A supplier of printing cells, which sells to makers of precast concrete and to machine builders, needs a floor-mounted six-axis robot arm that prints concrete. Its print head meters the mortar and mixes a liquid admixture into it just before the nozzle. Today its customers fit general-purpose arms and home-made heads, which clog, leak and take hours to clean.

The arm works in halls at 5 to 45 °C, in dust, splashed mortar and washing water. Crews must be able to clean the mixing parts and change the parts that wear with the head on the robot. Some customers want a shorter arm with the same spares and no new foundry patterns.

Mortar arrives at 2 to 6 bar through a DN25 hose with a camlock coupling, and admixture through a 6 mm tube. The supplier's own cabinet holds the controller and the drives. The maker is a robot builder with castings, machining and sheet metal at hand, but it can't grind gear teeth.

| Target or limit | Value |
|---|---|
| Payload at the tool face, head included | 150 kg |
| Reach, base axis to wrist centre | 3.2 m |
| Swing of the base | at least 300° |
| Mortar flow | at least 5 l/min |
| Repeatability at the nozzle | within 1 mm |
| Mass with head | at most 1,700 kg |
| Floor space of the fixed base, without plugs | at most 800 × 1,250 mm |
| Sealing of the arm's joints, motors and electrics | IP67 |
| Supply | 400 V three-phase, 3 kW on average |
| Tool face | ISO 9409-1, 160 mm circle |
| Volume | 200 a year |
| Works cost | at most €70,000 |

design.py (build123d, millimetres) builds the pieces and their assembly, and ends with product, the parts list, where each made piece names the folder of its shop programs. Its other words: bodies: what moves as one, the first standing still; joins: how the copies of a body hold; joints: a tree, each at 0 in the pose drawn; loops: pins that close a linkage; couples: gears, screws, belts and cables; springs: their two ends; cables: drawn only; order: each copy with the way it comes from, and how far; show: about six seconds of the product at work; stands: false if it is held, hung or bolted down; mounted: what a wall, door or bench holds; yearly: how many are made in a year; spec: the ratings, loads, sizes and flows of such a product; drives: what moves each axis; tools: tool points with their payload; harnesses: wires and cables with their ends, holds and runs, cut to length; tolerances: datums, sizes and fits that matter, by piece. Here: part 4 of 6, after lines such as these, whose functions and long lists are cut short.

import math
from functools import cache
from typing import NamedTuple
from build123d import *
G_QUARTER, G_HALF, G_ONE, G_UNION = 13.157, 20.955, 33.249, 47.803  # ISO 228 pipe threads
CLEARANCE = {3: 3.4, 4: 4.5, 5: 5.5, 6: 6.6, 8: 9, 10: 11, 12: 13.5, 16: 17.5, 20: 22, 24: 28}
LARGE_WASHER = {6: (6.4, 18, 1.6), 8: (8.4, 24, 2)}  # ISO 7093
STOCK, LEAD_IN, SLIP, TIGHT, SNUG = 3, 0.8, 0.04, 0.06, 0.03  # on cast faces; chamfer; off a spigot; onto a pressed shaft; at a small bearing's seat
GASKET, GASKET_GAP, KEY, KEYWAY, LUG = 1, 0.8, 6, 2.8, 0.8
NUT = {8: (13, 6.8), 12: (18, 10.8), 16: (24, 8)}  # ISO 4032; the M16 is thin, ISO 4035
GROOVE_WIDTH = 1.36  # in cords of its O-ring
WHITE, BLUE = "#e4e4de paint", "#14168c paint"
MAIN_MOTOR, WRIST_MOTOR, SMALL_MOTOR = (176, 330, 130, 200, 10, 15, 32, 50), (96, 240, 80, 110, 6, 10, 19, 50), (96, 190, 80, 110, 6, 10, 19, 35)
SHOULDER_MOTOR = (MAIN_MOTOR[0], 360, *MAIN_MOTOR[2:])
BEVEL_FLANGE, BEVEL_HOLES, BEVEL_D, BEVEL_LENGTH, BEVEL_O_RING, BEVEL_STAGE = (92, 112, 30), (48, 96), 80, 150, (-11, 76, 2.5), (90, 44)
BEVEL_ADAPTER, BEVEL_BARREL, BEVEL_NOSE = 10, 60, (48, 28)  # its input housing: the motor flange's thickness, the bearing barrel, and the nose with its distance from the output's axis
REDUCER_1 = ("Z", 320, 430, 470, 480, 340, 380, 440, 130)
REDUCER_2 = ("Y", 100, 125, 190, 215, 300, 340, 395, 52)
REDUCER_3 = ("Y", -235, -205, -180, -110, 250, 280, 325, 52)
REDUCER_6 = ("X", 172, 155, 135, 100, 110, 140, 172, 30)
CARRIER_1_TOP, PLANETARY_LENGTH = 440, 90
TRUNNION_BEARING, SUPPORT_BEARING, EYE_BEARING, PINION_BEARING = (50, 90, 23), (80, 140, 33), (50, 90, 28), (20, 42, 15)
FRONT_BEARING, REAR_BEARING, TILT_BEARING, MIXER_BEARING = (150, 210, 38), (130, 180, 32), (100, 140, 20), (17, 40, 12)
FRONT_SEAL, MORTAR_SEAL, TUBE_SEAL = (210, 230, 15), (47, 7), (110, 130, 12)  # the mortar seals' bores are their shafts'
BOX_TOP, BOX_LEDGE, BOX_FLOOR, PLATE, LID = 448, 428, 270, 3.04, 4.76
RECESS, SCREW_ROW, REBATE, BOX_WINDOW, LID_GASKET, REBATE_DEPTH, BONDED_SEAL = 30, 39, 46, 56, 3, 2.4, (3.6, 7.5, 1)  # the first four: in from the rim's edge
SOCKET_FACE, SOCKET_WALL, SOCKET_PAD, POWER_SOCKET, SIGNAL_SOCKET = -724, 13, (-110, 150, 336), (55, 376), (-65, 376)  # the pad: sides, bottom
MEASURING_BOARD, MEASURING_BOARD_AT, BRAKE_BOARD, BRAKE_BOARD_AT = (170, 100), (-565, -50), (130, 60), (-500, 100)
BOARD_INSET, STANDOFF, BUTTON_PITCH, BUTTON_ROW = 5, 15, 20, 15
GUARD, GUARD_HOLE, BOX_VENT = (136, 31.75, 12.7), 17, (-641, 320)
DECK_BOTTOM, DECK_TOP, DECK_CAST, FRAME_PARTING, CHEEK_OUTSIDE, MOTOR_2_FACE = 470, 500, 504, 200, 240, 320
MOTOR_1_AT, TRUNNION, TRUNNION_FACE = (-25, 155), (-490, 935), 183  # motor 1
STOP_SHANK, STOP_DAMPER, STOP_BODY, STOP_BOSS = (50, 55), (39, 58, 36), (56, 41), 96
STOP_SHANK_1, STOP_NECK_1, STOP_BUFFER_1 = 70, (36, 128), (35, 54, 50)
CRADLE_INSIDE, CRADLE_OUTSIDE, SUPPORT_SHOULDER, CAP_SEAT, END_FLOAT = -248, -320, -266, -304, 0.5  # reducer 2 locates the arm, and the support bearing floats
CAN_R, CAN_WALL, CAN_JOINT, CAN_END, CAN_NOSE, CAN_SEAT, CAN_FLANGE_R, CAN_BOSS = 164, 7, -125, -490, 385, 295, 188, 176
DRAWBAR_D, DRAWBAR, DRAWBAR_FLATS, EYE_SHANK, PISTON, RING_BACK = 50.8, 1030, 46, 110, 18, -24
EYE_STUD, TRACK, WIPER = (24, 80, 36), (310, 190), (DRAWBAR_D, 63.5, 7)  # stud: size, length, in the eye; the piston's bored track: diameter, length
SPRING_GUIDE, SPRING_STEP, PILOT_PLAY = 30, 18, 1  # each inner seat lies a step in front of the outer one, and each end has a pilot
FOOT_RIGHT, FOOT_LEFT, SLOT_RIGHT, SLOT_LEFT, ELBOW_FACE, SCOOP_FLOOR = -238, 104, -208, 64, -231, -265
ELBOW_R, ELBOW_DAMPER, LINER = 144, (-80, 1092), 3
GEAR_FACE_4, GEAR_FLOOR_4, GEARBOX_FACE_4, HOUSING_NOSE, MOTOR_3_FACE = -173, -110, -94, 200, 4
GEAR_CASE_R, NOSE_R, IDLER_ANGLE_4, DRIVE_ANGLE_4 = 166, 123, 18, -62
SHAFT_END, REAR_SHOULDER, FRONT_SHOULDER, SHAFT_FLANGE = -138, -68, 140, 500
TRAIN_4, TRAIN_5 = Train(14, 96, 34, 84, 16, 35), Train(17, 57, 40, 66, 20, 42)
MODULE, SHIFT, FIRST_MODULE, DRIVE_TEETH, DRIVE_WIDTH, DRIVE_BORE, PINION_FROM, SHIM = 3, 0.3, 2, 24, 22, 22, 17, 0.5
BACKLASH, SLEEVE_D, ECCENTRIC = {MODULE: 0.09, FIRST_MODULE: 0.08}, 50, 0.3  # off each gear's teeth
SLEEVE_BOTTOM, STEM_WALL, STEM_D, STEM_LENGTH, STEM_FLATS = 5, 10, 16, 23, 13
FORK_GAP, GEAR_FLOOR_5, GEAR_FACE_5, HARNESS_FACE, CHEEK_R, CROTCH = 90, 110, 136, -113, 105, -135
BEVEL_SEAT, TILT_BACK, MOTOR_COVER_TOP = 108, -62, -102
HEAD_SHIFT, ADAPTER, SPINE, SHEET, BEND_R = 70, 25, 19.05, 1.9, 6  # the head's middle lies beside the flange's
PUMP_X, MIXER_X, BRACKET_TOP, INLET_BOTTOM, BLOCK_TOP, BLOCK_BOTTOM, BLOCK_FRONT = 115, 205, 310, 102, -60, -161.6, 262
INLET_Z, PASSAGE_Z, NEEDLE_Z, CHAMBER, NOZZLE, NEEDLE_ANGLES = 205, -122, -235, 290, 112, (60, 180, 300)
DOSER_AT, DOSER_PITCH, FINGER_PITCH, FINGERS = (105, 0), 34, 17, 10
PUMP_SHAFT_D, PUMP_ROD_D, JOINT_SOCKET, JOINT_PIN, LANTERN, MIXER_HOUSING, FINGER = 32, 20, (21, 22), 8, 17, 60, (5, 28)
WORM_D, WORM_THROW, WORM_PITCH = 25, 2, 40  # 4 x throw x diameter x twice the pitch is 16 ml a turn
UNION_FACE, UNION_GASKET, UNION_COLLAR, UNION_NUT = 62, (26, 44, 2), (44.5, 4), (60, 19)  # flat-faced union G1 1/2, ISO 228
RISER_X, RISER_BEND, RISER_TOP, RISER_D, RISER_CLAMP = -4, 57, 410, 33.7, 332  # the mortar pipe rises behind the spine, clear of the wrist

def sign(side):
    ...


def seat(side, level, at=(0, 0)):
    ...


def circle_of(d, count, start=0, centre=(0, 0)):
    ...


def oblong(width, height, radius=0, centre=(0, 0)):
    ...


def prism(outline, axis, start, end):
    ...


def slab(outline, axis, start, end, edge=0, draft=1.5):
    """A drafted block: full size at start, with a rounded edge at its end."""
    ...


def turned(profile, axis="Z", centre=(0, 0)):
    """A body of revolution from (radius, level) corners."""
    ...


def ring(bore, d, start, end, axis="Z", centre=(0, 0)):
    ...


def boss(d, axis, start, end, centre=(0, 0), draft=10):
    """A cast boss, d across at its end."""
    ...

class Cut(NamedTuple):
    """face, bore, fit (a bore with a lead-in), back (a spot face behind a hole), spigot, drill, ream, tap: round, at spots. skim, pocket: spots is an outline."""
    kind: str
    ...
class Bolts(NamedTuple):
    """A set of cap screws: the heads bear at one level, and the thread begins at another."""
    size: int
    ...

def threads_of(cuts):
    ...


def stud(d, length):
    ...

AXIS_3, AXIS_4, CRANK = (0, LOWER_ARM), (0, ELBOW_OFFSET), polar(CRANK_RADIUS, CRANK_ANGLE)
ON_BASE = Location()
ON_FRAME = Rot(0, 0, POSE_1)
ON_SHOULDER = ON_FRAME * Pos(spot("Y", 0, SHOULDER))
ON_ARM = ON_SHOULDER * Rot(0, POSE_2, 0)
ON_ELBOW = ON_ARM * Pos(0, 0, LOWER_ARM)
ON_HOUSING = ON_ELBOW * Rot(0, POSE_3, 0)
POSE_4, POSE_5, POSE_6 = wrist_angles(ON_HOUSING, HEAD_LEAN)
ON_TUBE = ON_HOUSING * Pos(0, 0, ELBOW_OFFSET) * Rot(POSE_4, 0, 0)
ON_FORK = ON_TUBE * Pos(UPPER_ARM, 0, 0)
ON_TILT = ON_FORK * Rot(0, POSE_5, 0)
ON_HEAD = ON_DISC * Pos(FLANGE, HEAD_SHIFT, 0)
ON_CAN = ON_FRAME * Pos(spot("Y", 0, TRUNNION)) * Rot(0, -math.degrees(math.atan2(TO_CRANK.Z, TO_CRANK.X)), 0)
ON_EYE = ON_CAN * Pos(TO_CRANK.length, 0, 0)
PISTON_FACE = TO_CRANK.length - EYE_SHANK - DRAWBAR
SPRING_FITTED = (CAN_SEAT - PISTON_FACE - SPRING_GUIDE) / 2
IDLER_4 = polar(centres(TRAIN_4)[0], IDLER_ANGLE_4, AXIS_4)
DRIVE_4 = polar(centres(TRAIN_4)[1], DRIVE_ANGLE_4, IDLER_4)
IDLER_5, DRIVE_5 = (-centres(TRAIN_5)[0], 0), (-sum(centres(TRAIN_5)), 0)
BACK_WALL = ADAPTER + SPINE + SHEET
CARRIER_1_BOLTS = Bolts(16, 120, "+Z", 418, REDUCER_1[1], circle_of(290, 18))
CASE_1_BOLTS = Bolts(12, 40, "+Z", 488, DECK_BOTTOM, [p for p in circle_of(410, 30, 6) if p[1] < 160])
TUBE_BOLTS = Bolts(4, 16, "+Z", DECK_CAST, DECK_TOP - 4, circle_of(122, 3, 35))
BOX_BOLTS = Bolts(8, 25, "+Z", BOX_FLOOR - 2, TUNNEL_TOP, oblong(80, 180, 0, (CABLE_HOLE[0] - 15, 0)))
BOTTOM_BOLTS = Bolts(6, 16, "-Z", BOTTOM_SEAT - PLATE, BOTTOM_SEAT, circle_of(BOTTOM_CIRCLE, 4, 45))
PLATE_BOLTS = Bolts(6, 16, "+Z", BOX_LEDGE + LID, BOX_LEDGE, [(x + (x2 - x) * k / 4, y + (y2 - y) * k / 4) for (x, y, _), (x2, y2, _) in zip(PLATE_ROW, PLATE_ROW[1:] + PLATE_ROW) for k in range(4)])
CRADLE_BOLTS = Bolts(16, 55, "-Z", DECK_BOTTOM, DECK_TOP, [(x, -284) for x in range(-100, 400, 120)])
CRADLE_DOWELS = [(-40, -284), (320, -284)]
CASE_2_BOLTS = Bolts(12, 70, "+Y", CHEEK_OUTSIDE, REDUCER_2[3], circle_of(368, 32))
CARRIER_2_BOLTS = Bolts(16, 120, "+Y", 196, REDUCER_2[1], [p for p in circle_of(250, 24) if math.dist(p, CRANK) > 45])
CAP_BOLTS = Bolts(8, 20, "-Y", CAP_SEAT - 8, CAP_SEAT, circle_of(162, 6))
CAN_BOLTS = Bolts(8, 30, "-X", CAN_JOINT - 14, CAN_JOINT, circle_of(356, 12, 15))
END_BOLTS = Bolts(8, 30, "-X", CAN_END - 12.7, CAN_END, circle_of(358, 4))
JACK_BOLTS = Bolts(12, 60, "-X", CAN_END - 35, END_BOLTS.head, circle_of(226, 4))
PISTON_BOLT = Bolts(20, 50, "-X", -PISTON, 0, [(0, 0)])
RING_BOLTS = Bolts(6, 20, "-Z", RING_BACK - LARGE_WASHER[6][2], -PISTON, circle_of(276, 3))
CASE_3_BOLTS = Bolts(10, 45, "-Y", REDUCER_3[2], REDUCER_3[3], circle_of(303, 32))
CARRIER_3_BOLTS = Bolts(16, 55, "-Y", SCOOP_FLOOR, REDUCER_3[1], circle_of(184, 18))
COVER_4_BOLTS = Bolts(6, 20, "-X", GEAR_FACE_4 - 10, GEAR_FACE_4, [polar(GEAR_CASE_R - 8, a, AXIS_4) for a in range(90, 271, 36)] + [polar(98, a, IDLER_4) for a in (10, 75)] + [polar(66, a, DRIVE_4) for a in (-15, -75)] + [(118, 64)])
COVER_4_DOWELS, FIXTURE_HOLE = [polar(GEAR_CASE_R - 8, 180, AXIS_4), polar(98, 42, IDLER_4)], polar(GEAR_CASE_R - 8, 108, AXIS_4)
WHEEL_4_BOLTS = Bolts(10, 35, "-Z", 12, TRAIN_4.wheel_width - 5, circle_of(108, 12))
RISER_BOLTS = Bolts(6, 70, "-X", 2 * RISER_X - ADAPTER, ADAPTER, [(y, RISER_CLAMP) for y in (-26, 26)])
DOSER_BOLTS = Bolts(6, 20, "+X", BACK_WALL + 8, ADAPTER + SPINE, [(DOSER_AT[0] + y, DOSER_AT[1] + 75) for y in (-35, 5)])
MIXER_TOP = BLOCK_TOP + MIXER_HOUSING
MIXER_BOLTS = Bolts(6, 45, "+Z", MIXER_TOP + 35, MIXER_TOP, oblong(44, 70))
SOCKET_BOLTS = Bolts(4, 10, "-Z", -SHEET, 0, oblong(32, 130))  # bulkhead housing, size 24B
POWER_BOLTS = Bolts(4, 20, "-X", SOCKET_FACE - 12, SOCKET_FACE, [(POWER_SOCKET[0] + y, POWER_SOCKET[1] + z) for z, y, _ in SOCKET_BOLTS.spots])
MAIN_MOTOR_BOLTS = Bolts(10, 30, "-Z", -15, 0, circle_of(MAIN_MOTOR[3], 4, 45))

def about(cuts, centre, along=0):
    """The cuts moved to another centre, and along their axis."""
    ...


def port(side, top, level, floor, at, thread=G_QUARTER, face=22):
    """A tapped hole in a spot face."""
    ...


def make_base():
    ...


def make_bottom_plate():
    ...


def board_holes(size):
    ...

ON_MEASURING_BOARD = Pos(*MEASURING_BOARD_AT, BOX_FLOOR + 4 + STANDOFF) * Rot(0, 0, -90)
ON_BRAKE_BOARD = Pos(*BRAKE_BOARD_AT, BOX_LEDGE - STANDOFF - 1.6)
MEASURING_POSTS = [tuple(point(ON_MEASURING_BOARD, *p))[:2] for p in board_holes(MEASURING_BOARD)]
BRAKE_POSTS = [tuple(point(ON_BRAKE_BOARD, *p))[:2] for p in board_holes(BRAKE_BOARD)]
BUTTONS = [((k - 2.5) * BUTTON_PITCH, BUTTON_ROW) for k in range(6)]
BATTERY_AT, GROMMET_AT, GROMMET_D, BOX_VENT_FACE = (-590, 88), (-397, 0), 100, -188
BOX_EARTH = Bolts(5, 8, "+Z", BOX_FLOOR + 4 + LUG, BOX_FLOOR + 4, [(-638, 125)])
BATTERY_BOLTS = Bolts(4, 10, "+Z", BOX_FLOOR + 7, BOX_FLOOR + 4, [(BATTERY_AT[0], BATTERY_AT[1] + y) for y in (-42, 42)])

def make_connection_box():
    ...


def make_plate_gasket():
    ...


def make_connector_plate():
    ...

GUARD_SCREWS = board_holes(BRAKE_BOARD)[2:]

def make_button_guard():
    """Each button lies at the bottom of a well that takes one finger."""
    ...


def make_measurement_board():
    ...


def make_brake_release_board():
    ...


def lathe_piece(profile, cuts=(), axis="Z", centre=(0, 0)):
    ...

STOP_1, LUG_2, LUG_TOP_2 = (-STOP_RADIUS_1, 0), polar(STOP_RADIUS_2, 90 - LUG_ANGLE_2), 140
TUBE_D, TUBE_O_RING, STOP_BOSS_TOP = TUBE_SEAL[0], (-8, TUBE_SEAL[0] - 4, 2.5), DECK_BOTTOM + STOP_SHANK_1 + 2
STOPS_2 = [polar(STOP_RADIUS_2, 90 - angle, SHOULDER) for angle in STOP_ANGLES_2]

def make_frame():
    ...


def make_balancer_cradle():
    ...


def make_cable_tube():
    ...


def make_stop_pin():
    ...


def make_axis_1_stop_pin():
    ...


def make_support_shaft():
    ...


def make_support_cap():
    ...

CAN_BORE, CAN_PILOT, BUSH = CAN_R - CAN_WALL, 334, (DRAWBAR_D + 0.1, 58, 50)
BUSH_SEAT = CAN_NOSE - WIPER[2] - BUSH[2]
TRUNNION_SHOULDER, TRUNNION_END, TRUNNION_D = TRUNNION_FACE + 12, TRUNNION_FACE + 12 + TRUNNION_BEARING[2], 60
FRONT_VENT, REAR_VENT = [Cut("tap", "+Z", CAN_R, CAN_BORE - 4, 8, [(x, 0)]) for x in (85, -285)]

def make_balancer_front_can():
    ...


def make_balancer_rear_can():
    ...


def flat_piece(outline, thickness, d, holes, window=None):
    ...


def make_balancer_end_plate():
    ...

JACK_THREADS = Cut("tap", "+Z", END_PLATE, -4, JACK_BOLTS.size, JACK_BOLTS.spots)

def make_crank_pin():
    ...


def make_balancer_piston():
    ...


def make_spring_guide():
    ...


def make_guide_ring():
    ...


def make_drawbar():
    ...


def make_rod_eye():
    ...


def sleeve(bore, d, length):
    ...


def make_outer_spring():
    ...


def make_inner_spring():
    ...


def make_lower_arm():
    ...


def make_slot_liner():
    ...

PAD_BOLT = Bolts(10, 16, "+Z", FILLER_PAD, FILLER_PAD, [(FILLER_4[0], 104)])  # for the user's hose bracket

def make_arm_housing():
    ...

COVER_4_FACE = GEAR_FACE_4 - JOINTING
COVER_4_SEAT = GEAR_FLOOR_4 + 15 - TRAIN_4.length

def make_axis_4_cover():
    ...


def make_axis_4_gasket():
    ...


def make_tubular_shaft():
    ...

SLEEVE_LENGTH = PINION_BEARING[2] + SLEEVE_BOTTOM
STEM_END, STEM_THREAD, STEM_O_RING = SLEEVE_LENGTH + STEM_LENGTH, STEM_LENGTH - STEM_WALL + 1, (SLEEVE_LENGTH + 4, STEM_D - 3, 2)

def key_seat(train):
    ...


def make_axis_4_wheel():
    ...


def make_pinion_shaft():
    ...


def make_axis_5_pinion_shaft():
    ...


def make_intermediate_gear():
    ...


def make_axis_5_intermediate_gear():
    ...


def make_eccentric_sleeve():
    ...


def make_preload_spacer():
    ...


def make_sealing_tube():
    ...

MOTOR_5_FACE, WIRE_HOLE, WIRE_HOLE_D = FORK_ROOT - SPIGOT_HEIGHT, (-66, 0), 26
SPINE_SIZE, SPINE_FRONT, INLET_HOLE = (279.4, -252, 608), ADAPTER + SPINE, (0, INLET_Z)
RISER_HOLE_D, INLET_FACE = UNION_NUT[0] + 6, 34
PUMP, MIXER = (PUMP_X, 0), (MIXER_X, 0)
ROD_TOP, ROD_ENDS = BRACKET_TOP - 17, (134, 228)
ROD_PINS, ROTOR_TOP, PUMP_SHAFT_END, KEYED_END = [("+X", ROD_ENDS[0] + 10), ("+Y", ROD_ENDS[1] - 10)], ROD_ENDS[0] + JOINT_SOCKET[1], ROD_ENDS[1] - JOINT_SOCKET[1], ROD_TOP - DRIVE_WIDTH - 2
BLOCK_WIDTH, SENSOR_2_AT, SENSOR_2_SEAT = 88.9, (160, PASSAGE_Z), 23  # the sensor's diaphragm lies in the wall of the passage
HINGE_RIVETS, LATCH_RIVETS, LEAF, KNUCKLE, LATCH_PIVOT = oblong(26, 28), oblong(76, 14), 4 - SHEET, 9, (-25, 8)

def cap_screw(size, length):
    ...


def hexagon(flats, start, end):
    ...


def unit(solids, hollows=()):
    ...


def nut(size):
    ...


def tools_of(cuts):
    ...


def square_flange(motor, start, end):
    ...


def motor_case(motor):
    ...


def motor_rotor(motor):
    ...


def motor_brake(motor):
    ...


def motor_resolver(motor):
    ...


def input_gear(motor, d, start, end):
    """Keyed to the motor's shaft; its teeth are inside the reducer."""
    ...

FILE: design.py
def reducer_carrier(size, cuts, end=None):
    axis, out, near, far, last, carrier, _, _, bore = size
    r, step = carrier / 2, math.copysign(1, far - out)
    return lathe_piece([(bore / 2, out), (r - 1, out), (r - SLIP / 2, out + step), (r - SLIP / 2, near - 4 * step), (r + 6, near - 4 * step), (r + 6, near + 8 * step),
                        (r - SLIP / 2, near + 8 * step), (r - SLIP / 2, end or last), (bore / 2, end or last)], cuts, axis)


def o_ring_of(size):
    """Level, bore and cord of the O-ring on a reducer's spigot."""
    return size[3] + math.copysign(5, size[4] - size[3]), size[6] - 4, 2.5


def reducer_case(size, cuts, back=None):
    axis, out, near, far, end, carrier, spigot, flange, _ = size
    r, step, pilot = carrier / 2 + 0.03, math.copysign(1, far - out), (spigot - SLIP) / 2
    body = turned([(r, out + 9 * step), (pilot, out + 9 * step), (pilot, near), (flange / 2, near), (flange / 2, far), (pilot, far), (pilot, end - step), (pilot - 1, end), (r, end),
                   (r, near + 8.05 * step), (r + 6.1, near + 8.05 * step), (r + 6.1, near - 4.05 * step), (r, near - 4.05 * step)], axis)
    return unit([body] + ([back] if back else []), [o_ring_groove(o_ring_of(size), spigot, axis), *tools_of(cuts)])


def output_shaft(start, shoulder, middle=28):
    key = prism(oblong(KEY, DRIVE_WIDTH - 2, KEY / 2, (0, shoulder + DRIVE_WIDTH / 2)), "X", 0, DRIVE_BORE / 2 + 2.5)
    return unit([ring(0, DRIVE_BORE, start, shoulder + DRIVE_WIDTH + 1), ring(0, middle, -30, shoulder), ring(0, 40, -20, -10), key])


def planetary_case():
    adapter = Rot(0, 0, 45) * prism(oblong(96, 96, 8), "Z", -PLANETARY_LENGTH, 16 - PLANETARY_LENGTH)
    return unit([square_flange(WRIST_MOTOR, -10, 0), ring(0, 80 - SLIP, 0, 3.5), ring(0, 92, -PLANETARY_LENGTH, 0), adapter], [ring(0, 28.1, -PLANETARY_LENGTH, 4), ring(0, 40.2, -20.05, -9.95), *tools_of(PLANETARY_CUTS)])


PLANETARY_CUTS = [Cut("bore", "-Z", -PLANETARY_LENGTH, 4 - PLANETARY_LENGTH, 80), Cut("tap", "-Z", -PLANETARY_LENGTH, 12 - PLANETARY_LENGTH, 6, circle_of(WRIST_MOTOR[3], 4))]


def o_ring_groove(size, d, axis="Z"):
    level, bore, cord = size
    return ring(bore, d, level - GROOVE_WIDTH * cord / 2, level + GROOVE_WIDTH * cord / 2, axis)


def bevel_case():
    side = [ring(0, d, -BEVEL_D, -end, "X", (0, -BEVEL_SEAT)) for d, end in (BEVEL_NOSE, (28.1, 0))]
    return unit([flat_piece(oblong(*BEVEL_FLANGE), 10, CLEARANCE[6], oblong(*BEVEL_HOLES)), ring(0, BEVEL_D - SLIP, -BEVEL_LENGTH, 0), ring(0, BEVEL_STAGE[0], 0, BEVEL_STAGE[1])],
                [ring(0, 22.1, -141, 0), ring(0, 28.1, -30.1, 45), ring(0, 40.2, -20.05, -9.95), *side, o_ring_groove(BEVEL_O_RING, BEVEL_D)])


def bevel_adapter():
    """In the motor's own frame."""
    spigot = WRIST_MOTOR[2]
    return unit([square_flange(WRIST_MOTOR, 0, BEVEL_ADAPTER), ring(0, spigot - SLIP, 5, BEVEL_ADAPTER + 3.5), ring(0, BEVEL_BARREL, 5, TO_BEVEL - BEVEL_D / 2 - 0.5), ring(0, BEVEL_NOSE[0] - SLIP, 5, TO_BEVEL - BEVEL_NOSE[1] - 0.5)],
                [ring(0, spigot, 0, 4), ring(0, 28.1, 0, TO_BEVEL)])


TO_BEVEL = DRIVE_5[0] - MOTOR_5_FACE + BEVEL_ADAPTER


def cable_clamp(bore, height, width):
    return unit([ring(0, 8, -11, 0), hexagon(14, 0, height - bore / 2 - 2), ring(0, bore + 12, -width / 2, width / 2, "X", (0, height))], [ring(0, bore, -width, width, "X", (0, height))])


def screw_plug(d, length, collar):
    return unit([ring(0, d, -length, 0), ring(0, collar, 0, 3)], [hexagon(round(d / 2.2), -4, 3)])


def bulkhead_socket(holes):
    return unit([prism(oblong(43, 140, 4), "Z", 0, 12), prism(oblong(43, 120, 5), "Z", 0, 28), prism(oblong(34, 108, 3), "Z", -INSERT_BACK, 0)], tools_of(holes))


SOCKET_THREADS, SOCKET_HOLES = SOCKET_BOLTS.tapped(9.5), [Cut("drill", "+Z", 12, -1, CLEARANCE[4], SOCKET_BOLTS.spots)]
HOOD_HEIGHT, INSERT_BACK = 72, 14
GLAND_THREAD = [Cut("tap", "+Z", HOOD_HEIGHT, HOOD_HEIGHT - 10, 40)]


def hood():
    levers = [prism(oblong(52, 24, 3, (0, hand * 53)), "Z", 14, 24) for hand in (1, -1)]
    pegs = [ring(0, 6, -26, 26, "X", (y, 10)) for y in (-38, 38)]
    return unit([*levers, *pegs, slab(oblong(43, 120, 5), "Z", 0, HOOD_HEIGHT - 2, 5, 3), ring(0, 47, HOOD_HEIGHT - 16, HOOD_HEIGHT)], tools_of(GLAND_THREAD))


def gland():
    return unit([ring(0, 40, -8, 12), hexagon(43, 0, 6), hexagon(43, 11, 22), turned([(0, 22), (21, 22), (20, 30, 5), (0, 30)])])


def mixer_drive():
    return unit([prism(oblong(60, 86, 6), "Z", 0, 35), prism(oblong(70, 70, 30, (0, -80)), "Z", 0, 35), prism(oblong(30, 40, 0, (0, -45)), "Z", 0, 35), ring(0, 62, 35, 165, "Z", (0, -80))],
                [ring(0, 26.1, 0, 35), ring(0, 34.2, 11.95, 22.05), *tools_of(about(MIXER_BOLTS.holes(), (0, 0), -MIXER_TOP))])


def pump_rotor():
    """A neck stands between the worm and the head, so that the stator's mouth is open all round."""
    start, length, head = BLOCK_TOP - 4, INLET_BOTTOM - BLOCK_TOP + 10, ROD_ENDS[0] - 10
    worm = Solid.extrude_linear_with_rotation(Face(Wire.make_circle(WORM_D / 2, Plane((WORM_THROW, 0, start)))), (0, 0, start), (0, 0, length), 360 * length / WORM_PITCH)
    neck = turned([(0, start + length - 1), (10, start + length - 1), (10, head - 4), (PUMP_SHAFT_D / 2, head + 2), (PUMP_SHAFT_D / 2, ROTOR_TOP), (0, ROTOR_TOP)])
    return unit([worm, neck], [ring(0, JOINT_SOCKET[0], ROD_ENDS[0], ROTOR_TOP), ring(0, JOINT_PIN, -20, 20, "X", (0, ROD_PINS[0][1]))])


def joint_sleeve():
    start, end = ROD_ENDS[0] - 4, ROD_ENDS[1] + 4
    return unit([ring(PUMP_SHAFT_D - 0.5, PUMP_SHAFT_D + 4, start, end), *[ring(PUMP_SHAFT_D, PUMP_SHAFT_D + 5, z, z + 6) for z in (start + 1, end - 7)]])


def union_nipple():
    """From its seat on the inlet housing; a key in its bore screws it in."""
    length = PUMP_X - INLET_FACE - UNION_FACE
    return unit([turned([(0, -10), (G_ONE / 2, -10), (G_ONE / 2, 0), (19, 0), (19, 7), (G_UNION / 2, 7), (G_UNION / 2, length), (0, length)])], [hexagon(24, -10, length)])


def union_nut():
    """From its back; it is slotted for a hook spanner."""
    d, length = UNION_NUT
    slots = [Rot(0, 0, turn) * prism(oblong(5, 7, 0, (d / 2, 0)), "Z", 0, length) for turn in range(0, 360, 60)]
    return unit([ring(RISER_D + 0.6, d, 0, length)], [ring(0, G_UNION, UNION_LIP, length), *slots])


ELBOW_MOUTH, UNION_LIP = UNION_FACE - 0.8 * UNION_GASKET[2], 3


def mortar_inlet():
    start, bend, up = ELBOW_MOUTH - UNION_COLLAR[1], RISER_X + RISER_BEND, INLET_Z + RISER_BEND
    elbow = Solid.revolve(ring(25, RISER_D, bend, start, "X", INLET_HOLE).faces().sort_by(Axis.X)[0], 90, Axis((bend, 0, up), (0, 1, 0)))
    collar = turned([(12.5, ELBOW_MOUTH), (UNION_COLLAR[0] / 2, ELBOW_MOUTH), (UNION_COLLAR[0] / 2, start), (RISER_D / 2, start), (RISER_D / 2, bend), (12.5, bend)], "X", INLET_HOLE)
    plug = [(r, RISER_TOP - z, *corner) for r, z, *corner in ((RISER_D / 2, 40), (24, 40), (24, 28), (18, 28), (18, 20), (15, 15, 3), (18, 10), (18, 0), (12.5, 0))]
    return unit([collar, elbow, turned([(12.5, up), (RISER_D / 2, up), *plug], "Z", (RISER_X, 0))])


def clamp_half():
    depth = ADAPTER - RISER_X
    return unit([prism(oblong(71, 30, 4), "Z", 0.3, depth)], [ring(0, RISER_D, -16, 16, "Y"), *[ring(0, CLEARANCE[6], 0, depth, "Z", (y, 0)) for y, _ in RISER_BOLTS.spots]])


def doser():
    barrels = [turned([(0, -70), (4, -70), (4, -58), (14, -45), (14, 50), (0, 50)], "Z", (23, k * DOSER_PITCH)) for k in (-1, 0, 1)]
    return unit([prism(oblong(100, 135, 4, (0, 17.5)), "X", 0, 8), prism(oblong(100, 24, 0, (0, 50)), "X", 0, 40), *barrels],
                tools_of(about(DOSER_BOLTS.holes(), (-DOSER_AT[0], -DOSER_AT[1]), -BACK_WALL)))


def rivet(grip):
    return lathe_piece([(0, -grip - 2), (3, -grip - 2, 1), (3.5, -grip), (2, -grip), (2, 0), (3.5, 0), (3, 2, 1), (0, 2)])


def riveted(solids, spots):
    """The rivets swell to fill these holes."""
    return unit(solids, [ring(0, 4, 0, 3, "Z", at) for at in spots])


def hinge_leaf(hand):
    """The fixed leaf has the outer knuckles and the pin."""
    spans = [(-7.4, 7.4)] if hand > 0 else [(-22.5, -7.5), (7.5, 22.5)]
    web = [(hand * 2, 0), (hand * 7, 0), (hand * 4.5, KNUCKLE), (hand * 3, KNUCKLE)]
    solids = [solid for span in spans for solid in (ring(5.05 * (hand > 0), 11, *span, "Y", (0, KNUCKLE)), prism(web, "Y", *span))] + [ring(0, 5, -20, 20, "Y", (0, KNUCKLE))] * (hand < 0)
    return riveted([prism(oblong(19, 45, 2, (hand * 10.5, 0)), "Z", 0, LEAF), *solids], [at for at in HINGE_RIVETS if hand * at[0] > 0])


def latch_base():
    post = [prism(oblong(8, 15.9, 0, (LATCH_PIVOT[0], 0)), "Z", 0, LATCH_PIVOT[1] + 3), ring(0, 4, -15, 15, "Y", LATCH_PIVOT)]
    return riveted([prism(oblong(41, 26, 3, (-23.5, 0)), "Z", 0, LEAF), *post], [at for at in LATCH_RIVETS if at[0] < 0])


def latch_lever():
    side = [(-30, 4, 2), (-12, 4), (-10, LEAF), (-4, LEAF), (-2, 4), (32, 4), (32, 10, 2), (14, 15, 20), (-15, 15, 20), (-30, 11, 2)]  # lever and bail as one
    return unit([prism(side, "Y", -15, 15)], [prism(oblong(22, 16, 0, (-25, 0)), "Z", 0, 16), prism(oblong(10, 16.4, 0, (22, 0)), "Z", 0, 16), ring(0, 4.05, -16, 16, "Y", LATCH_PIVOT)])


def latch_keeper():
    hook = prism([(20, 0), (26.95, 0), (26.95, LATCH_PIVOT[1] + 1), (25, 12), (20, 12)], "Y", -8, 8)
    return riveted([prism(oblong(27, 26, 3, (30.5, 0)), "Z", 0, LEAF), hook], [at for at in LATCH_RIVETS if at[0] > 0])


# ---- The parts list: each piece with its shape and its copies, as (body, place)
PIECES, SHAPES, COPIES = {}, {}, {}
IRON, LIGHT_ALLOY, STAINLESS, HARD_STAINLESS = "ductile iron", "aluminium A356", "stainless steel 304", "stainless steel 420"
GEAR_STEEL, SHEET_ALLOY = "case-hardening steel 16MnCr5", "aluminium 5052-H32"


def made(name, shape, material, finish, copies, **more):
    PIECES[name], SHAPES[name], COPIES[name] = {"folder": shape.__name__[5:], "material": material, "finish": finish, **more}, shape, copies


def bought(name, sold_as, shape, copies, **more):
    PIECES[name], SHAPES[name], COPIES[name] = {"bought": sold_as, **more}, shape, copies


def on(body, *places):
    return [(body, place) for place in places]


def screws(name, bolts, copies, **more):
    heads = [(body, frame * seat(bolts.side, bolts.head, at)) for body, frame in copies for at in bolts.spots]
    bought(name, f"ISO4762 M{bolts.size}x{bolts.length}", lambda: cap_screw(bolts.size, bolts.length), heads, **more)


def washers(name, size, copies):
    bore, d, thickness = LARGE_WASHER[size]
    bought(name, f"large washer ISO 7093, {bore} x {d} x {thickness}", lambda: sleeve(bore, d, thickness), copies, grams=round(0.0054 * d * d * thickness), finish="zinc steel")


def under_heads(bolts, frame):
    return [frame * seat(bolts.side, bolts.head, at) * Pos(0, 0, -LARGE_WASHER[bolts.size][2]) for at in bolts.spots]


def dowels(name, d, length, copies):
    bought(name, f"ISO2338 {d}x{length}", lambda: sleeve(0, d, length), copies)


def diamond_pins(name, d, length, copies):
    """Beside a spigot, the end that stands out is relieved, and only clocks the joint."""
    diamond = [(0.6 * d, 0), (0, 0.4 * d), (-0.6 * d, 0), (0, -0.4 * d)]
    bought(name, f"diamond locating pin {d} m6 x {length}", lambda: unit([ring(0, d, 0, d), ring(0, d, 0, length) & prism(diamond, "Z", 0, length)]), copies, grams=round(0.005 * d * d * length), finish="steel")


def spring_pins(name, copies):
    bought(name, "stainless spring pin ISO 8752, 4 x 28", lambda: sleeve(2.4, 4.08, 28), copies, grams=2, finish="stainless steel")


def bearing(name, kind, size, grams, seats):
    """Seats: the body of the inner ring, of the outer ring, and the place."""
    bore, d, width = size
    race, sold_as = bore + 0.4 * (d - bore), f"{kind}, {bore:g} x {d:g} x {width:g}"
    bought(f"{name} inner ring", sold_as, lambda: sleeve(bore, race, width), [(body, place) for body, _, place in seats], grams=0.4 * grams, finish="steel")
    bought(f"{name} outer ring", sold_as, lambda: sleeve(race, d, width), [(body, place) for _, body, place in seats], grams=0.6 * grams, finish="steel")


def shaft_seal(name, bore, d, width, copies, kind="with dust lip"):
    lip = [(bore / 2, width / 2), (bore / 2 + 1, 0), (d / 2, 0), (d / 2, width), (d / 2 - 1.5, width), (d / 2 - 1.5, 2), (bore / 2 + 2.5, 2), (bore / 2 + 2, width - 1), (bore / 2, width - 1)]
    bought(name, f"rotary shaft seal {bore:g} x {d:g} x {width:g}, NBR, {kind}", lambda: lathe_piece(lip), copies, grams=round(d * width / 16), material="rubber NBR", finish="black rubber")


def motors(name, sold_as, size, grams, seats):
    """Seats: the body of the case, of the rotor, and the place."""
    fixed = [(body, place) for body, _, place in seats]
    bought(f"{name} stator", sold_as, lambda: motor_case(size), fixed, grams=0.62 * grams, finish=WHITE)
    bought(f"{name} rotor", sold_as, lambda: motor_rotor(size), [(body, place) for _, body, place in seats], grams=0.27 * grams, finish="steel")
    bought(f"{name} brake", sold_as, lambda: motor_brake(size), fixed, grams=0.1 * grams, finish="blackened steel")
    bought(f"{name} resolver", sold_as, lambda: motor_resolver(size), fixed, grams=0.01 * grams, finish="copper")


def o_ring(name, size, seats, axis="Z"):
    level, bore, cord = size
    bought(name, f"ORING {bore}x{cord}", lambda: unit([Solid.make_torus((bore + cord) / 2, cord / 2)]), [(body, frame * seat(axis, level)) for body, frame in seats])


def reducer(axis, sold_as, size, grams, carrier, carrier_cuts, case, case_cuts, gear, end=None, back=None):
    bought(f"Reducer {axis} carrier", sold_as, lambda: reducer_carrier(size, carrier_cuts, end), [carrier], grams=0.6 * grams, finish=WHITE, threads=threads_of(carrier_cuts))
    bought(f"Reducer {axis} case", sold_as, lambda: reducer_case(size, case_cuts, back), [case], grams=0.38 * grams, finish=WHITE, threads=threads_of(case_cuts))
    bought(f"Reducer {axis} input gear", sold_as, lambda: input_gear(*gear), on(f"rotor {axis}", ON_MOTOR[axis]), grams=round(0.005 * gear[1] ** 2 * (gear[3] - gear[2] - 10), -1), finish="steel")
    o_ring(f"Reducer {axis} O-ring", o_ring_of(size), [case], size[0])


def meshed(teeth, phase, toward, mate):
    """How far a gear is turned to mesh with one from which it lies this way."""
    return toward + 180 - (180 - teeth * (toward - phase)) / mate


ON_GEARBOX_4 = ON_HOUSING * seat("-X", GEARBOX_FACE_4, DRIVE_4)
ON_GEARBOX_5 = ON_FORK * seat("+Y", BEVEL_SEAT, DRIVE_5)
ON_PUMP_GEARBOX = ON_HEAD * seat("-Z", BRACKET_TOP, PUMP)
BEHIND_GEARBOX = Pos(0, 0, -PLANETARY_LENGTH) * Rot(0, 0, 45)
ON_MOTOR = {1: ON_FRAME * seat("-Z", DECK_TOP, MOTOR_1_AT) * Rot(0, 0, -90), 2: ON_SHOULDER * seat("-Y", MOTOR_2_FACE) * Rot(0, 0, -90), 3: ON_HOUSING * seat("-Y", MOTOR_3_FACE),
            4: ON_GEARBOX_4 * BEHIND_GEARBOX, 5: ON_FORK * seat("+X", MOTOR_5_FACE - BEVEL_ADAPTER) * Rot(0, 0, 90), 6: ON_TILT * seat("+X", REDUCER_6[4]) * Rot(0, 0, 180), "pump": ON_PUMP_GEARBOX * BEHIND_GEARBOX}
MOTORS = {1: ("Main motor", 1), 2: ("Shoulder motor", 1), 3: ("Main motor", 2), 4: ("Wrist motor", 1), 5: ("Wrist motor", 2), 6: ("Small motor", 1), "pump": ("Pump motor", 1)}
MOTOR_PARTS = {axis: [f"{kind} stator-{k}", f"{kind} rotor-{k}"] for axis, (kind, k) in MOTORS.items()}
PHASE_4, PHASE_5 = meshed(TRAIN_4.wheel_teeth, POSE_4, IDLER_ANGLE_4, TRAIN_4.pinion_teeth), meshed(TRAIN_5.wheel_teeth, POSE_5, 180, TRAIN_5.pinion_teeth)
PINIONS = on("idler 4", ON_HOUSING * seat("+X", COVER_4_SEAT, IDLER_4) * Rot(0, 0, PHASE_4)) + on("idler 5", ON_FORK * seat("+Y", GEAR_FLOOR_5 - 15, IDLER_5) * Rot(0, 0, PHASE_5))
ON_OUTPUT_4 = ON_GEARBOX_4 * Rot(0, 0, -meshed(TRAIN_4.idler_teeth, PHASE_4, DRIVE_ANGLE_4, DRIVE_TEETH))
ON_OUTPUT_5 = ON_GEARBOX_5 * Rot(0, 0, meshed(TRAIN_5.idler_teeth, PHASE_5, 180, DRIVE_TEETH))
ON_WHEEL_4 = ON_TUBE * seat("+X", SHAFT_END - WHEEL_4_BOLTS.face)
ON_PLATE, ON_POWER_SOCKET, ON_SIGNAL_SOCKET = Pos(0, 0, BOX_LEDGE + LID), seat("-X", SOCKET_FACE, POWER_SOCKET) * Rot(0, 0, 90), seat("-X", SOCKET_FACE, SIGNAL_SOCKET)
ON_PUMP, ON_MIXER = ON_HEAD * Pos(PUMP_X, 0, 0), ON_HEAD * Pos(MIXER_X, 0, 0)
ON_CHAMBER = ON_MIXER * Pos(0, 0, BLOCK_BOTTOM)
ON_SENSORS = [ON_PUMP * seat("+X", 37, INLET_HOLE), ON_HEAD * seat("+Y", SENSOR_2_SEAT, SENSOR_2_AT)]
ON_DOSER = ON_HEAD * Pos(BACK_WALL, *DOSER_AT)

# base
made("Base", make_base, IRON, WHITE, on("base", ON_BASE))
made("Bottom plate", make_bottom_plate, "mild steel S235", "grey paint", on("base", Pos(0, 0, BOTTOM_BOLTS.head)))
screws("Bottom plate screw", BOTTOM_BOLTS, on("base", ON_BASE))
made("Connection box", make_connection_box, LIGHT_ALLOY, WHITE, on("base", ON_BASE))
made("Connector plate", make_connector_plate, "mild steel S235", "grey paint", on("base", Pos(0, 0, BOX_LEDGE)))
made("Plate gasket", make_plate_gasket, "rubber NBR", "black rubber", on("base", Pos(0, 0, BOX_LEDGE - REBATE_DEPTH)))
made("Measurement board", make_measurement_board, "FR4", "green", on("base", ON_MEASURING_BOARD))
made("Brake release board", make_brake_release_board, "FR4", "green", on("base", ON_BRAKE_BOARD))
screws("Box screw", BOX_BOLTS, on("base", ON_BASE))
bought("Plate screw", "ISO4017 M6x16", lambda: unit([ring(0, 6, -16, 0), hexagon(10, 0, 4)]), on("base", *[seat("+Z", PLATE_BOLTS.head, at) for at in PLATE_BOLTS.spots]), finish="blackened steel")
POST_THREAD = [Cut("tap", "+Z", STANDOFF, 7, 3)]
bought("Board post", "hexagon standoff M3 x 15, male and female", lambda: unit([ring(0, 3, -6, 0), hexagon(5.5, 0, STANDOFF)], tools_of(POST_THREAD)),
       on("base", *[Pos(*at, BOX_FLOOR + 4) for at in MEASURING_POSTS]), grams=3, finish="brass", threads=stud(3, 6) + threads_of(POST_THREAD))
bought("Board spacer", "hexagon standoff M3 x 15, tapped through", lambda: unit([hexagon(5.5, 0, STANDOFF)], [ring(0, 3, 0, STANDOFF)]),
       on("base", *[Pos(*at, BOX_LEDGE - STANDOFF) for at in BRAKE_POSTS]), grams=3, finish="brass", threads=threads_of([Cut("tap", "+Z", STANDOFF, 0, 3)]))
screws("Measurement board screw", Bolts(3, 8, "+Z", 1.6, 0, board_holes(MEASURING_BOARD)), on("base", ON_MEASURING_BOARD))
screws("Brake board screw", Bolts(3, 8, "-Z", 0, 1.6, board_holes(BRAKE_BOARD)), on("base", ON_BRAKE_BOARD))
ON_GUARD = ON_PLATE * Pos(*BRAKE_BOARD_AT, BONDED_SEAL[2])  # it stands on two of the seals, and its wells drain through the gap
bought("Screw seal", "bonded seal M3, 3.6 x 7.5 x 1, nitrile", lambda: sleeve(*BONDED_SEAL), on("base", *[ON_PLATE * Pos(*at) for at in BRAKE_POSTS], *[ON_GUARD * Pos(*at, GUARD[2]) for at in GUARD_SCREWS]), grams=0.2, finish="zinc steel")
screws("Spacer screw", Bolts(3, 12, "+Z", BONDED_SEAL[2], -LID, BRAKE_POSTS[:2]), on("base", ON_PLATE))
made("Button guard", make_button_guard, "aluminium 6061-T6", "aluminium", on("base", ON_GUARD))
screws("Guard screw", Bolts(3, 25, "+Z", GUARD[2] + BONDED_SEAL[2], -LID - BONDED_SEAL[2], GUARD_SCREWS), on("base", ON_GUARD))
BUTTON_CAP = [(0, -LID - 9.8), (3, -LID - 9.8), (3, -LID - 3), (5.7, -LID - 0.6), (5.7, -LID), (5, -LID), (5, 0), (8, 0), (7, 4, 2), (0, 4)]
bought("Brake button", "sealed push button cap for a 10 hole, silicone", lambda: lathe_piece(BUTTON_CAP),
       on("base", *[ON_PLATE * Pos(*BRAKE_BOARD_AT) * Pos(*at) for at in BUTTONS]), grams=2, material="silicone", finish="black rubber")
bought("Backup battery", "lithium battery pack 3.6 V 7.2 Ah with fuse", lambda: unit([prism(oblong(40, 96, 4), "Z", 0, 3), prism(oblong(40, 68, 6), "Z", 0, 32)], [ring(0, 4.5, 0, 3, "Z", (0, y)) for y in (-42, 42)]),
       on("base", Pos(*BATTERY_AT, BOX_FLOOR + 4)), grams=110, finish="black plastic")
screws("Battery screw", BATTERY_BOLTS, on("base", ON_BASE))
screws("Box earth screw", BOX_EARTH, on("base", ON_BASE))
GROMMET_NECK = GROMMET_D / 2 + 4  # the hole squeezes its wall by a tenth, onto the cables
GROMMET = [(19, -10), (GROMMET_D / 2 - 1, -10), (GROMMET_NECK + 3, -4), (GROMMET_NECK, -4), (GROMMET_NECK, 4), (GROMMET_NECK + 6, 4), (GROMMET_NECK + 6, 10), (19, 10)]
bought("Box grommet", "split sealing grommet for a 100 hole in an 8 wall", lambda: lathe_piece(GROMMET),  # its channels, one for each cable, are drawn as one bore
       on("base", Pos(*GROMMET_AT, BOX_FLOOR - 4)), grams=220, material="rubber NBR", finish="black rubber")
HEAVY_CONNECTOR = "heavy-duty connector 24B with locking levers, five crimp modules and a blank, 500 V"
bought("Power socket", "bulkhead housing 24B with flange seal, IP67, with three crimp modules 4 x 40 A, 830 V and three 6 x 16 A, 500 V", lambda: bulkhead_socket(SOCKET_HOLES), on("base", ON_POWER_SOCKET), grams=380, finish="#55565a paint")
screws("Power socket screw", POWER_BOLTS, on("base", ON_BASE))
bought("Signal socket", "M23 panel socket, 12 pins, with M25 x 1.5 thread and O-ring, IP67", lambda: unit([ring(0, 25, -16, 22), hexagon(30, 0, 5)]), on("base", ON_SIGNAL_SOCKET), grams=60, finish="nickel", threads=stud(25, 16))

# axes 1 and 2
DRAIN_1, OIL_6 = (189, 168, (0, 345)), (85, 60, (145, 0))  # in the reducers' cases: seat, end, spot
reducer(1, "hollow cycloidal reducer 185:1, 3136 N m, with main bearings for 21 kN m", REDUCER_1, 80000, ("base", ON_BASE), CARRIER_1_BOLTS.holes(CARRIER_1_TOP),
        ("frame", ON_FRAME), [*CASE_1_BOLTS.tapped(), Cut("bore", "+Z", REDUCER_1[4], CARRIER_1_TOP, 368), *port("+Y", 191, *DRAIN_1)], (MAIN_MOTOR, 50, 16, 59.7), CARRIER_1_TOP)
screws("Carrier 1 screw", CARRIER_1_BOLTS, on("base", ON_BASE))
screws("Case 1 screw", CASE_1_BOLTS, on("frame", ON_FRAME))
shaft_seal("Cable tube seal", *TUBE_SEAL, on("base", Pos(0, 0, CARRIER_1_TOP - TUBE_SEAL[2])))
made("Frame", make_frame, IRON, WHITE, on("frame", ON_FRAME))
ON_CABLE_TUBE = ON_FRAME * Pos(0, 0, TUBE_BOLTS.face)
made("Cable tube", make_cable_tube, "steel C45", "blackened steel", on("frame", ON_CABLE_TUBE))
o_ring("Cable tube O-ring", TUBE_O_RING, on("frame", ON_CABLE_TUBE))
screws("Cable tube screw", TUBE_BOLTS, on("frame", ON_FRAME))
ON_STOP_1, STOP_PINS = ON_FRAME * seat("-Z", DECK_BOTTOM, STOP_1), on("frame", *[ON_FRAME * seat("-Y", REDUCER_2[3], at) for at in STOPS_2])
made("Axis 1 stop pin", make_axis_1_stop_pin, "alloy steel 42CrMo4", "blackened steel", on("frame", ON_STOP_1))
bought("Axis 1 stop damper", "polyurethane buffer sleeve 35 x 54 x 50", lambda: sleeve(*STOP_BUFFER_1), on("frame", ON_STOP_1 * Pos(0, 0, STOP_NECK_1[1] - STOP_BUFFER_1[2] - 2)), grams=80, material="TPU", finish="black rubber")
made("Stop pin", make_stop_pin, "alloy steel 42CrMo4", "blackened steel", STOP_PINS)
bought("Stop damper", "polyurethane buffer sleeve 39 x 58 x 36", lambda: sleeve(*STOP_DAMPER), [(body, place * Pos(0, 0, STOP_BODY[1])) for body, place in STOP_PINS], grams=62, material="TPU", finish="black rubber")
reducer(2, "cycloidal reducer 203.5:1, 7000 N m, with main bearings for 15 kN m", REDUCER_2, 90000, ("lower arm", ON_ARM), CARRIER_2_BOLTS.holes(REDUCER_2[4]),
        ("frame", ON_SHOULDER), CASE_2_BOLTS.tapped(), (MAIN_MOTOR, 50, 16, 160))
screws("Carrier 2 screw", CARRIER_2_BOLTS, on("lower arm", ON_ARM))
screws("Case 2 screw", CASE_2_BOLTS, on("frame", ON_SHOULDER))
MAIN_MOTORS = [("frame", "rotor 1", ON_MOTOR[1]), ("frame", "rotor 2", ON_MOTOR[2]), ("arm housing", "rotor 3", ON_MOTOR[3])]

motors("Main motor", "AC servo motor 400 V, 36 N m, 3200 rpm, with resolver, thermistor and 24 V brake 70 N m", MAIN_MOTOR, 27000, MAIN_MOTORS[::2])
motors("Shoulder motor", "AC servo motor 400 V, 42 N m, 3200 rpm, with resolver, thermistor and 24 V brake 70 N m", SHOULDER_MOTOR, 30000, MAIN_MOTORS[1:2])
screws("Main motor screw", MAIN_MOTOR_BOLTS, [(body, place) for body, _, place in MAIN_MOTORS])
made("Lower arm", make_lower_arm, IRON, WHITE, on("lower arm", ON_ARM))
made("Slot liner", make_slot_liner, "rubber NBR", "black rubber", on("lower arm", ON_ARM * seat("-Y", SLOT_LEFT)))
made("Balancer cradle", make_balancer_cradle, IRON, WHITE, on("frame", ON_FRAME))
screws("Cradle screw", CRADLE_BOLTS, on("frame", ON_FRAME))
PULLING_THREAD = [Cut("tap", "-Z", 0, 12, 6)]
bought("Cradle dowel", "pull dowel ISO 8735, 12 m6 x 50, with an M6 thread", lambda: unit([ring(0, 12, 0, 50)], tools_of(PULLING_THREAD)),
       on("frame", *[ON_FRAME * Pos(*at, DECK_TOP - 32) for at in CRADLE_DOWELS]), grams=41, finish="steel")
made("Support shaft", make_support_shaft, "steel C45", "steel", on("lower arm", ON_ARM * seat("-Y", FOOT_RIGHT)))
bearing("Support bearing", "spherical roller bearing 22216", SUPPORT_BEARING, 2100, [("lower arm", "frame", ON_SHOULDER * seat("-Y", SUPPORT_SHOULDER))])
shaft_seal("Support seal", 100, 125, 12, on("frame", ON_SHOULDER * seat("-Y", CRADLE_INSIDE - 2)))
made("Support cap", make_support_cap, "aluminium 6061-T6", WHITE, on("frame", ON_SHOULDER * seat("-Y", CAP_SEAT)))
screws("Cap screw", CAP_BOLTS, on("frame", ON_SHOULDER), finish=WHITE)

# balancer
ON_PISTON = ON_CAN * Pos(PISTON_FACE, 0, 0)
ON_GUIDE, SPRING_SEATS = ON_PISTON * seat("+X", SPRING_FITTED), [ON_PISTON * seat("+X", x) for x in (0, SPRING_FITTED + SPRING_GUIDE)]
made("Balancer front can", make_balancer_front_can, IRON, WHITE, on("balancer", ON_CAN))
made("Balancer rear can", make_balancer_rear_can, LIGHT_ALLOY, WHITE, on("balancer", ON_CAN))
made("Balancer end plate", make_balancer_end_plate, "mild steel S235", WHITE, on("balancer", ON_CAN * seat("-X", CAN_END)), threads=threads_of([JACK_THREADS._replace(floor=0)]))
screws("Can screw", CAN_BOLTS, on("balancer", ON_CAN), finish=WHITE)
screws("End plate screw", END_BOLTS, on("balancer", ON_CAN), finish=WHITE)
bought("Jack screw", "ISO4017 M12x60", lambda: unit([ring(0, JACK_BOLTS.size, -JACK_BOLTS.length, 0), hexagon(NUT[12][0], 0, 7.5)]),  # threaded up to the head, for its lock nut
       on("balancer", *[ON_CAN * seat("-X", JACK_BOLTS.head, at) for at in JACK_BOLTS.spots]), finish="zinc steel")
bought("Jack nut", "ISO4032 M12", lambda: nut(12), on("balancer", *[ON_CAN * seat("-X", JACK_BOLTS.face, at) for at in JACK_BOLTS.spots]), finish="zinc steel")
VENTS = on("balancer", *[ON_CAN * seat("+Z", CAN_R, *vent.spots) for vent in (FRONT_VENT, REAR_VENT)]) + on("base", seat("-Y", BOX_VENT_FACE, BOX_VENT))
bought("Vent plug", "membrane vent plug M8 with seal, IP67", lambda: unit([ring(0, 8, -6, 0), hexagon(13, 0, 5), boss(11, "Z", 5, 11, draft=5)]), VENTS, grams=10, finish="nickel", threads=stud(8, 6))
bearing("Trunnion bearing", "double row deep groove ball bearing 4210 C3", TRUNNION_BEARING, 460, [("balancer", "frame", ON_CAN * seat(side, sign(side) * TRUNNION_SHOULDER)) for side in ("+Y", "-Y")])
shaft_seal("Trunnion seal", 60, 90, 8, on("frame", *[ON_CAN * seat(side, sign(side) * (TRUNNION_FACE + 2)) for side in ("+Y", "-Y")]))
bought("Drawbar bush", "self-lubricating bronze bush with graphite plugs, 50.8 x 58 x 50", lambda: sleeve(*BUSH), on("balancer", ON_CAN * seat("+X", BUSH_SEAT)) + on("spring guide", ON_GUIDE * Pos(0, 0, SPRING_STEP)),
       grams=250, material="phosphor bronze", finish="bronze")
WIPER_LIP = [(WIPER[0] / 2 + 1, 0), (WIPER[1] / 2, 0), (WIPER[1] / 2, WIPER[2]), (WIPER[0] / 2 + 3, WIPER[2]), (WIPER[0] / 2 + 1, 10), (WIPER[0] / 2, 10), (WIPER[0] / 2, 8)]
bought("Drawbar wiper", "metal-cased rod wiper 50.8 x 63.5 x 7, polyurethane", lambda: lathe_piece(WIPER_LIP), on("balancer", ON_CAN * seat("+X", CAN_NOSE - WIPER[2])), grams=20, material="TPU", finish="black rubber")
made("Drawbar", make_drawbar, "hardened shaft steel", "chrome", on("drawbar", ON_PISTON))
made("Balancer piston", make_balancer_piston, "steel C45", "blackened steel", on("drawbar", ON_PISTON * seat("+X", 0)))
screws("Piston screw", PISTON_BOLT, on("drawbar", ON_PISTON))
made("Rod eye", make_rod_eye, IRON, "black paint", on("drawbar", ON_EYE))
bought("Eye stud", "stud DIN 976-1 B, M24 x 80, class 10.9, rolled thread", lambda: unit([ring(0, EYE_STUD[0], -EYE_STUD[1], 0)]), on("drawbar", ON_EYE * seat("+X", EYE_STUD[2] - EYE_SHANK)),
       grams=240, finish="blackened steel", threads=stud(*EYE_STUD[:2]))
bearing("Eye bearing", "sealed spherical roller bearing BS2-2210-2RS C3", EYE_BEARING, 600, [("lower arm", "drawbar", ON_EYE * seat("+Y", -EYE_BEARING[2] / 2))])
made("Crank pin", make_crank_pin, "alloy steel 42CrMo4", "steel", on("lower arm", ON_ARM * seat("+Y", FOOT_RIGHT, CRANK)))
made("Guide ring", make_guide_ring, "acetal (POM)", "white plastic", on("drawbar", ON_PISTON * seat("+X", 0)))
washers("Guide ring washer", 6, on("drawbar", *under_heads(RING_BOLTS, ON_PISTON * seat("+X", 0))))
screws("Guide ring screw", RING_BOLTS, on("drawbar", ON_PISTON * seat("+X", 0)))
made("Spring guide", make_spring_guide, "aluminium 6061-T6", "aluminium", on("spring guide", ON_GUIDE))
made("Outer spring", make_outer_spring, "spring steel", "black paint", list(zip(("drawbar", "balancer"), SPRING_SEATS)))
made("Inner spring", make_inner_spring, "spring steel", "black paint", [(body, place * Pos(0, 0, SPRING_STEP)) for body, place in COPIES["Outer spring"]])

# axes 3 and 4
reducer(3, "cycloidal reducer 192.75:1, 4900 N m, with main bearings for 11 kN m", REDUCER_3, 50000, ("lower arm", ON_ELBOW), CARRIER_3_BOLTS.tapped(),
        ("arm housing", ON_HOUSING), CASE_3_BOLTS.holes(), (MAIN_MOTOR, 50, 16, 160))
screws("Carrier 3 screw", CARRIER_3_BOLTS, on("lower arm", ON_ELBOW), finish=WHITE)
screws("Case 3 screw", CASE_3_BOLTS, on("arm housing", ON_HOUSING), finish="zinc steel")
bought("Elbow damper", "polyurethane buffer 40 x 34 with steel core and foot, M20", lambda: unit([ring(0, 20, -22, 0), turned([(0, 0), (20, 0), (20, 34, 4), (0, 34)])]),
       on("lower arm", ON_ARM * seat("+Y", -205, ELBOW_DAMPER)), grams=270, material="TPU", finish="black rubber", threads=stud(20, 22))
made("Arm housing", make_arm_housing, IRON, WHITE, on("arm housing", ON_HOUSING))
made("Axis 4 cover", make_axis_4_cover, LIGHT_ALLOY, WHITE, on("arm housing", ON_HOUSING))
made("Axis 4 gasket", make_axis_4_gasket, "card", "dark grey", on("arm housing", ON_HOUSING * seat("+X", COVER_4_FACE)))
screws("Pad screw", PAD_BOLT, on("arm housing", ON_HOUSING), finish=WHITE)
dowels("Cover 4 dowel", 8, 20, on("arm housing", *[ON_HOUSING * seat("-X", GEAR_FACE_4 + 14, at) for at in COVER_4_DOWELS]))
screws("Cover 4 screw", COVER_4_BOLTS, on("arm housing", ON_HOUSING))
made("Tubular shaft", make_tubular_shaft, IRON, WHITE, on("upper arm", ON_TUBE))
bearing("Front bearing", "taper roller bearing 32930", FRONT_BEARING, 3900, [("upper arm", "arm housing", ON_TUBE * seat("+X", FRONT_SHOULDER))])
bearing("Rear bearing", "taper roller bearing 32926", REAR_BEARING, 2400, [("upper arm", "arm housing", ON_TUBE * seat("-X", REAR_SHOULDER))])
shaft_seal("Front seal", *FRONT_SEAL, on("arm housing", ON_TUBE * seat("-X", HOUSING_NOSE - 1)))
shaft_seal("Rear seal", 80, 100, 12, on("arm housing", ON_TUBE * seat("+X", COVER_4_FACE - 13)))
made("Preload spacer", make_preload_spacer, "steel C45", "steel", on("upper arm", ON_TUBE * seat("-X", REAR_SHOULDER - REAR_BEARING[2])))
made("Axis 4 wheel", make_axis_4_wheel, GEAR_STEEL, "steel", on("upper arm", ON_WHEEL_4))
screws("Wheel 4 screw", WHEEL_4_BOLTS, on("upper arm", ON_WHEEL_4))
made("Sealing tube", make_sealing_tube, "steel C45", "steel", on("upper arm", ON_TUBE * seat("-X", SHAFT_END - 2)))
made("Pinion shaft", make_pinion_shaft, GEAR_STEEL, "steel", PINIONS[:1])
made("Axis 5 pinion shaft", make_axis_5_pinion_shaft, GEAR_STEEL, "steel", PINIONS[1:])
made("Intermediate gear", make_intermediate_gear, GEAR_STEEL, "steel", on("idler 4", PINIONS[0][1] * Pos(0, 0, TRAIN_4.pinion_to)))
made("Axis 5 intermediate gear", make_axis_5_intermediate_gear, GEAR_STEEL, "steel", on("idler 5", PINIONS[1][1] * Pos(0, 0, TRAIN_5.pinion_to)))
TRAINS = list(zip(PINIONS, (TRAIN_4, TRAIN_5), ("arm housing", "upper arm"), (IDLER_ANGLE_4 + 90 - PHASE_4, 90 - PHASE_5)))  # the sleeves stand at the middle of their travel
bought("Gear key", "parallel key DIN 6885 A 6 x 6 x 14", lambda: unit([prism(oblong(6, 14, 3), "Z", 0, 6)]), [(body, place * seat("+X", *key_seat(train))) for (body, place), train, *_ in TRAINS], grams=4, finish="steel")
PINION_SEATS = [(body, case, place * Rot(0, 0, turn) * end) for (body, place), train, case, turn in TRAINS for end in (seat("-Z", 15), seat("+Z", train.length - 15))]
bearing("Pinion bearing", "taper roller bearing 32004", PINION_BEARING, 100, PINION_SEATS)
SLEEVES = [(case, place * Pos(-ECCENTRIC, 0, 0)) for _, case, place in PINION_SEATS]
made("Eccentric sleeve", make_eccentric_sleeve, "steel C45", "blackened steel", SLEEVES, threads=[{**stud(STEM_D, 0)[0], "from": (0, 0, STEM_END), "to": (0, 0, STEM_END - STEM_THREAD)}])
o_ring("Sleeve O-ring", STEM_O_RING, SLEEVES)
bought("Sleeve nut", "ISO4035 M16", lambda: nut(STEM_D), [(case, place * Pos(0, 0, SLEEVE_LENGTH + shim + STEM_WALL)) for (case, place), shim in zip(SLEEVES, (SHIM, 0, 0, SHIM))], finish="zinc steel")
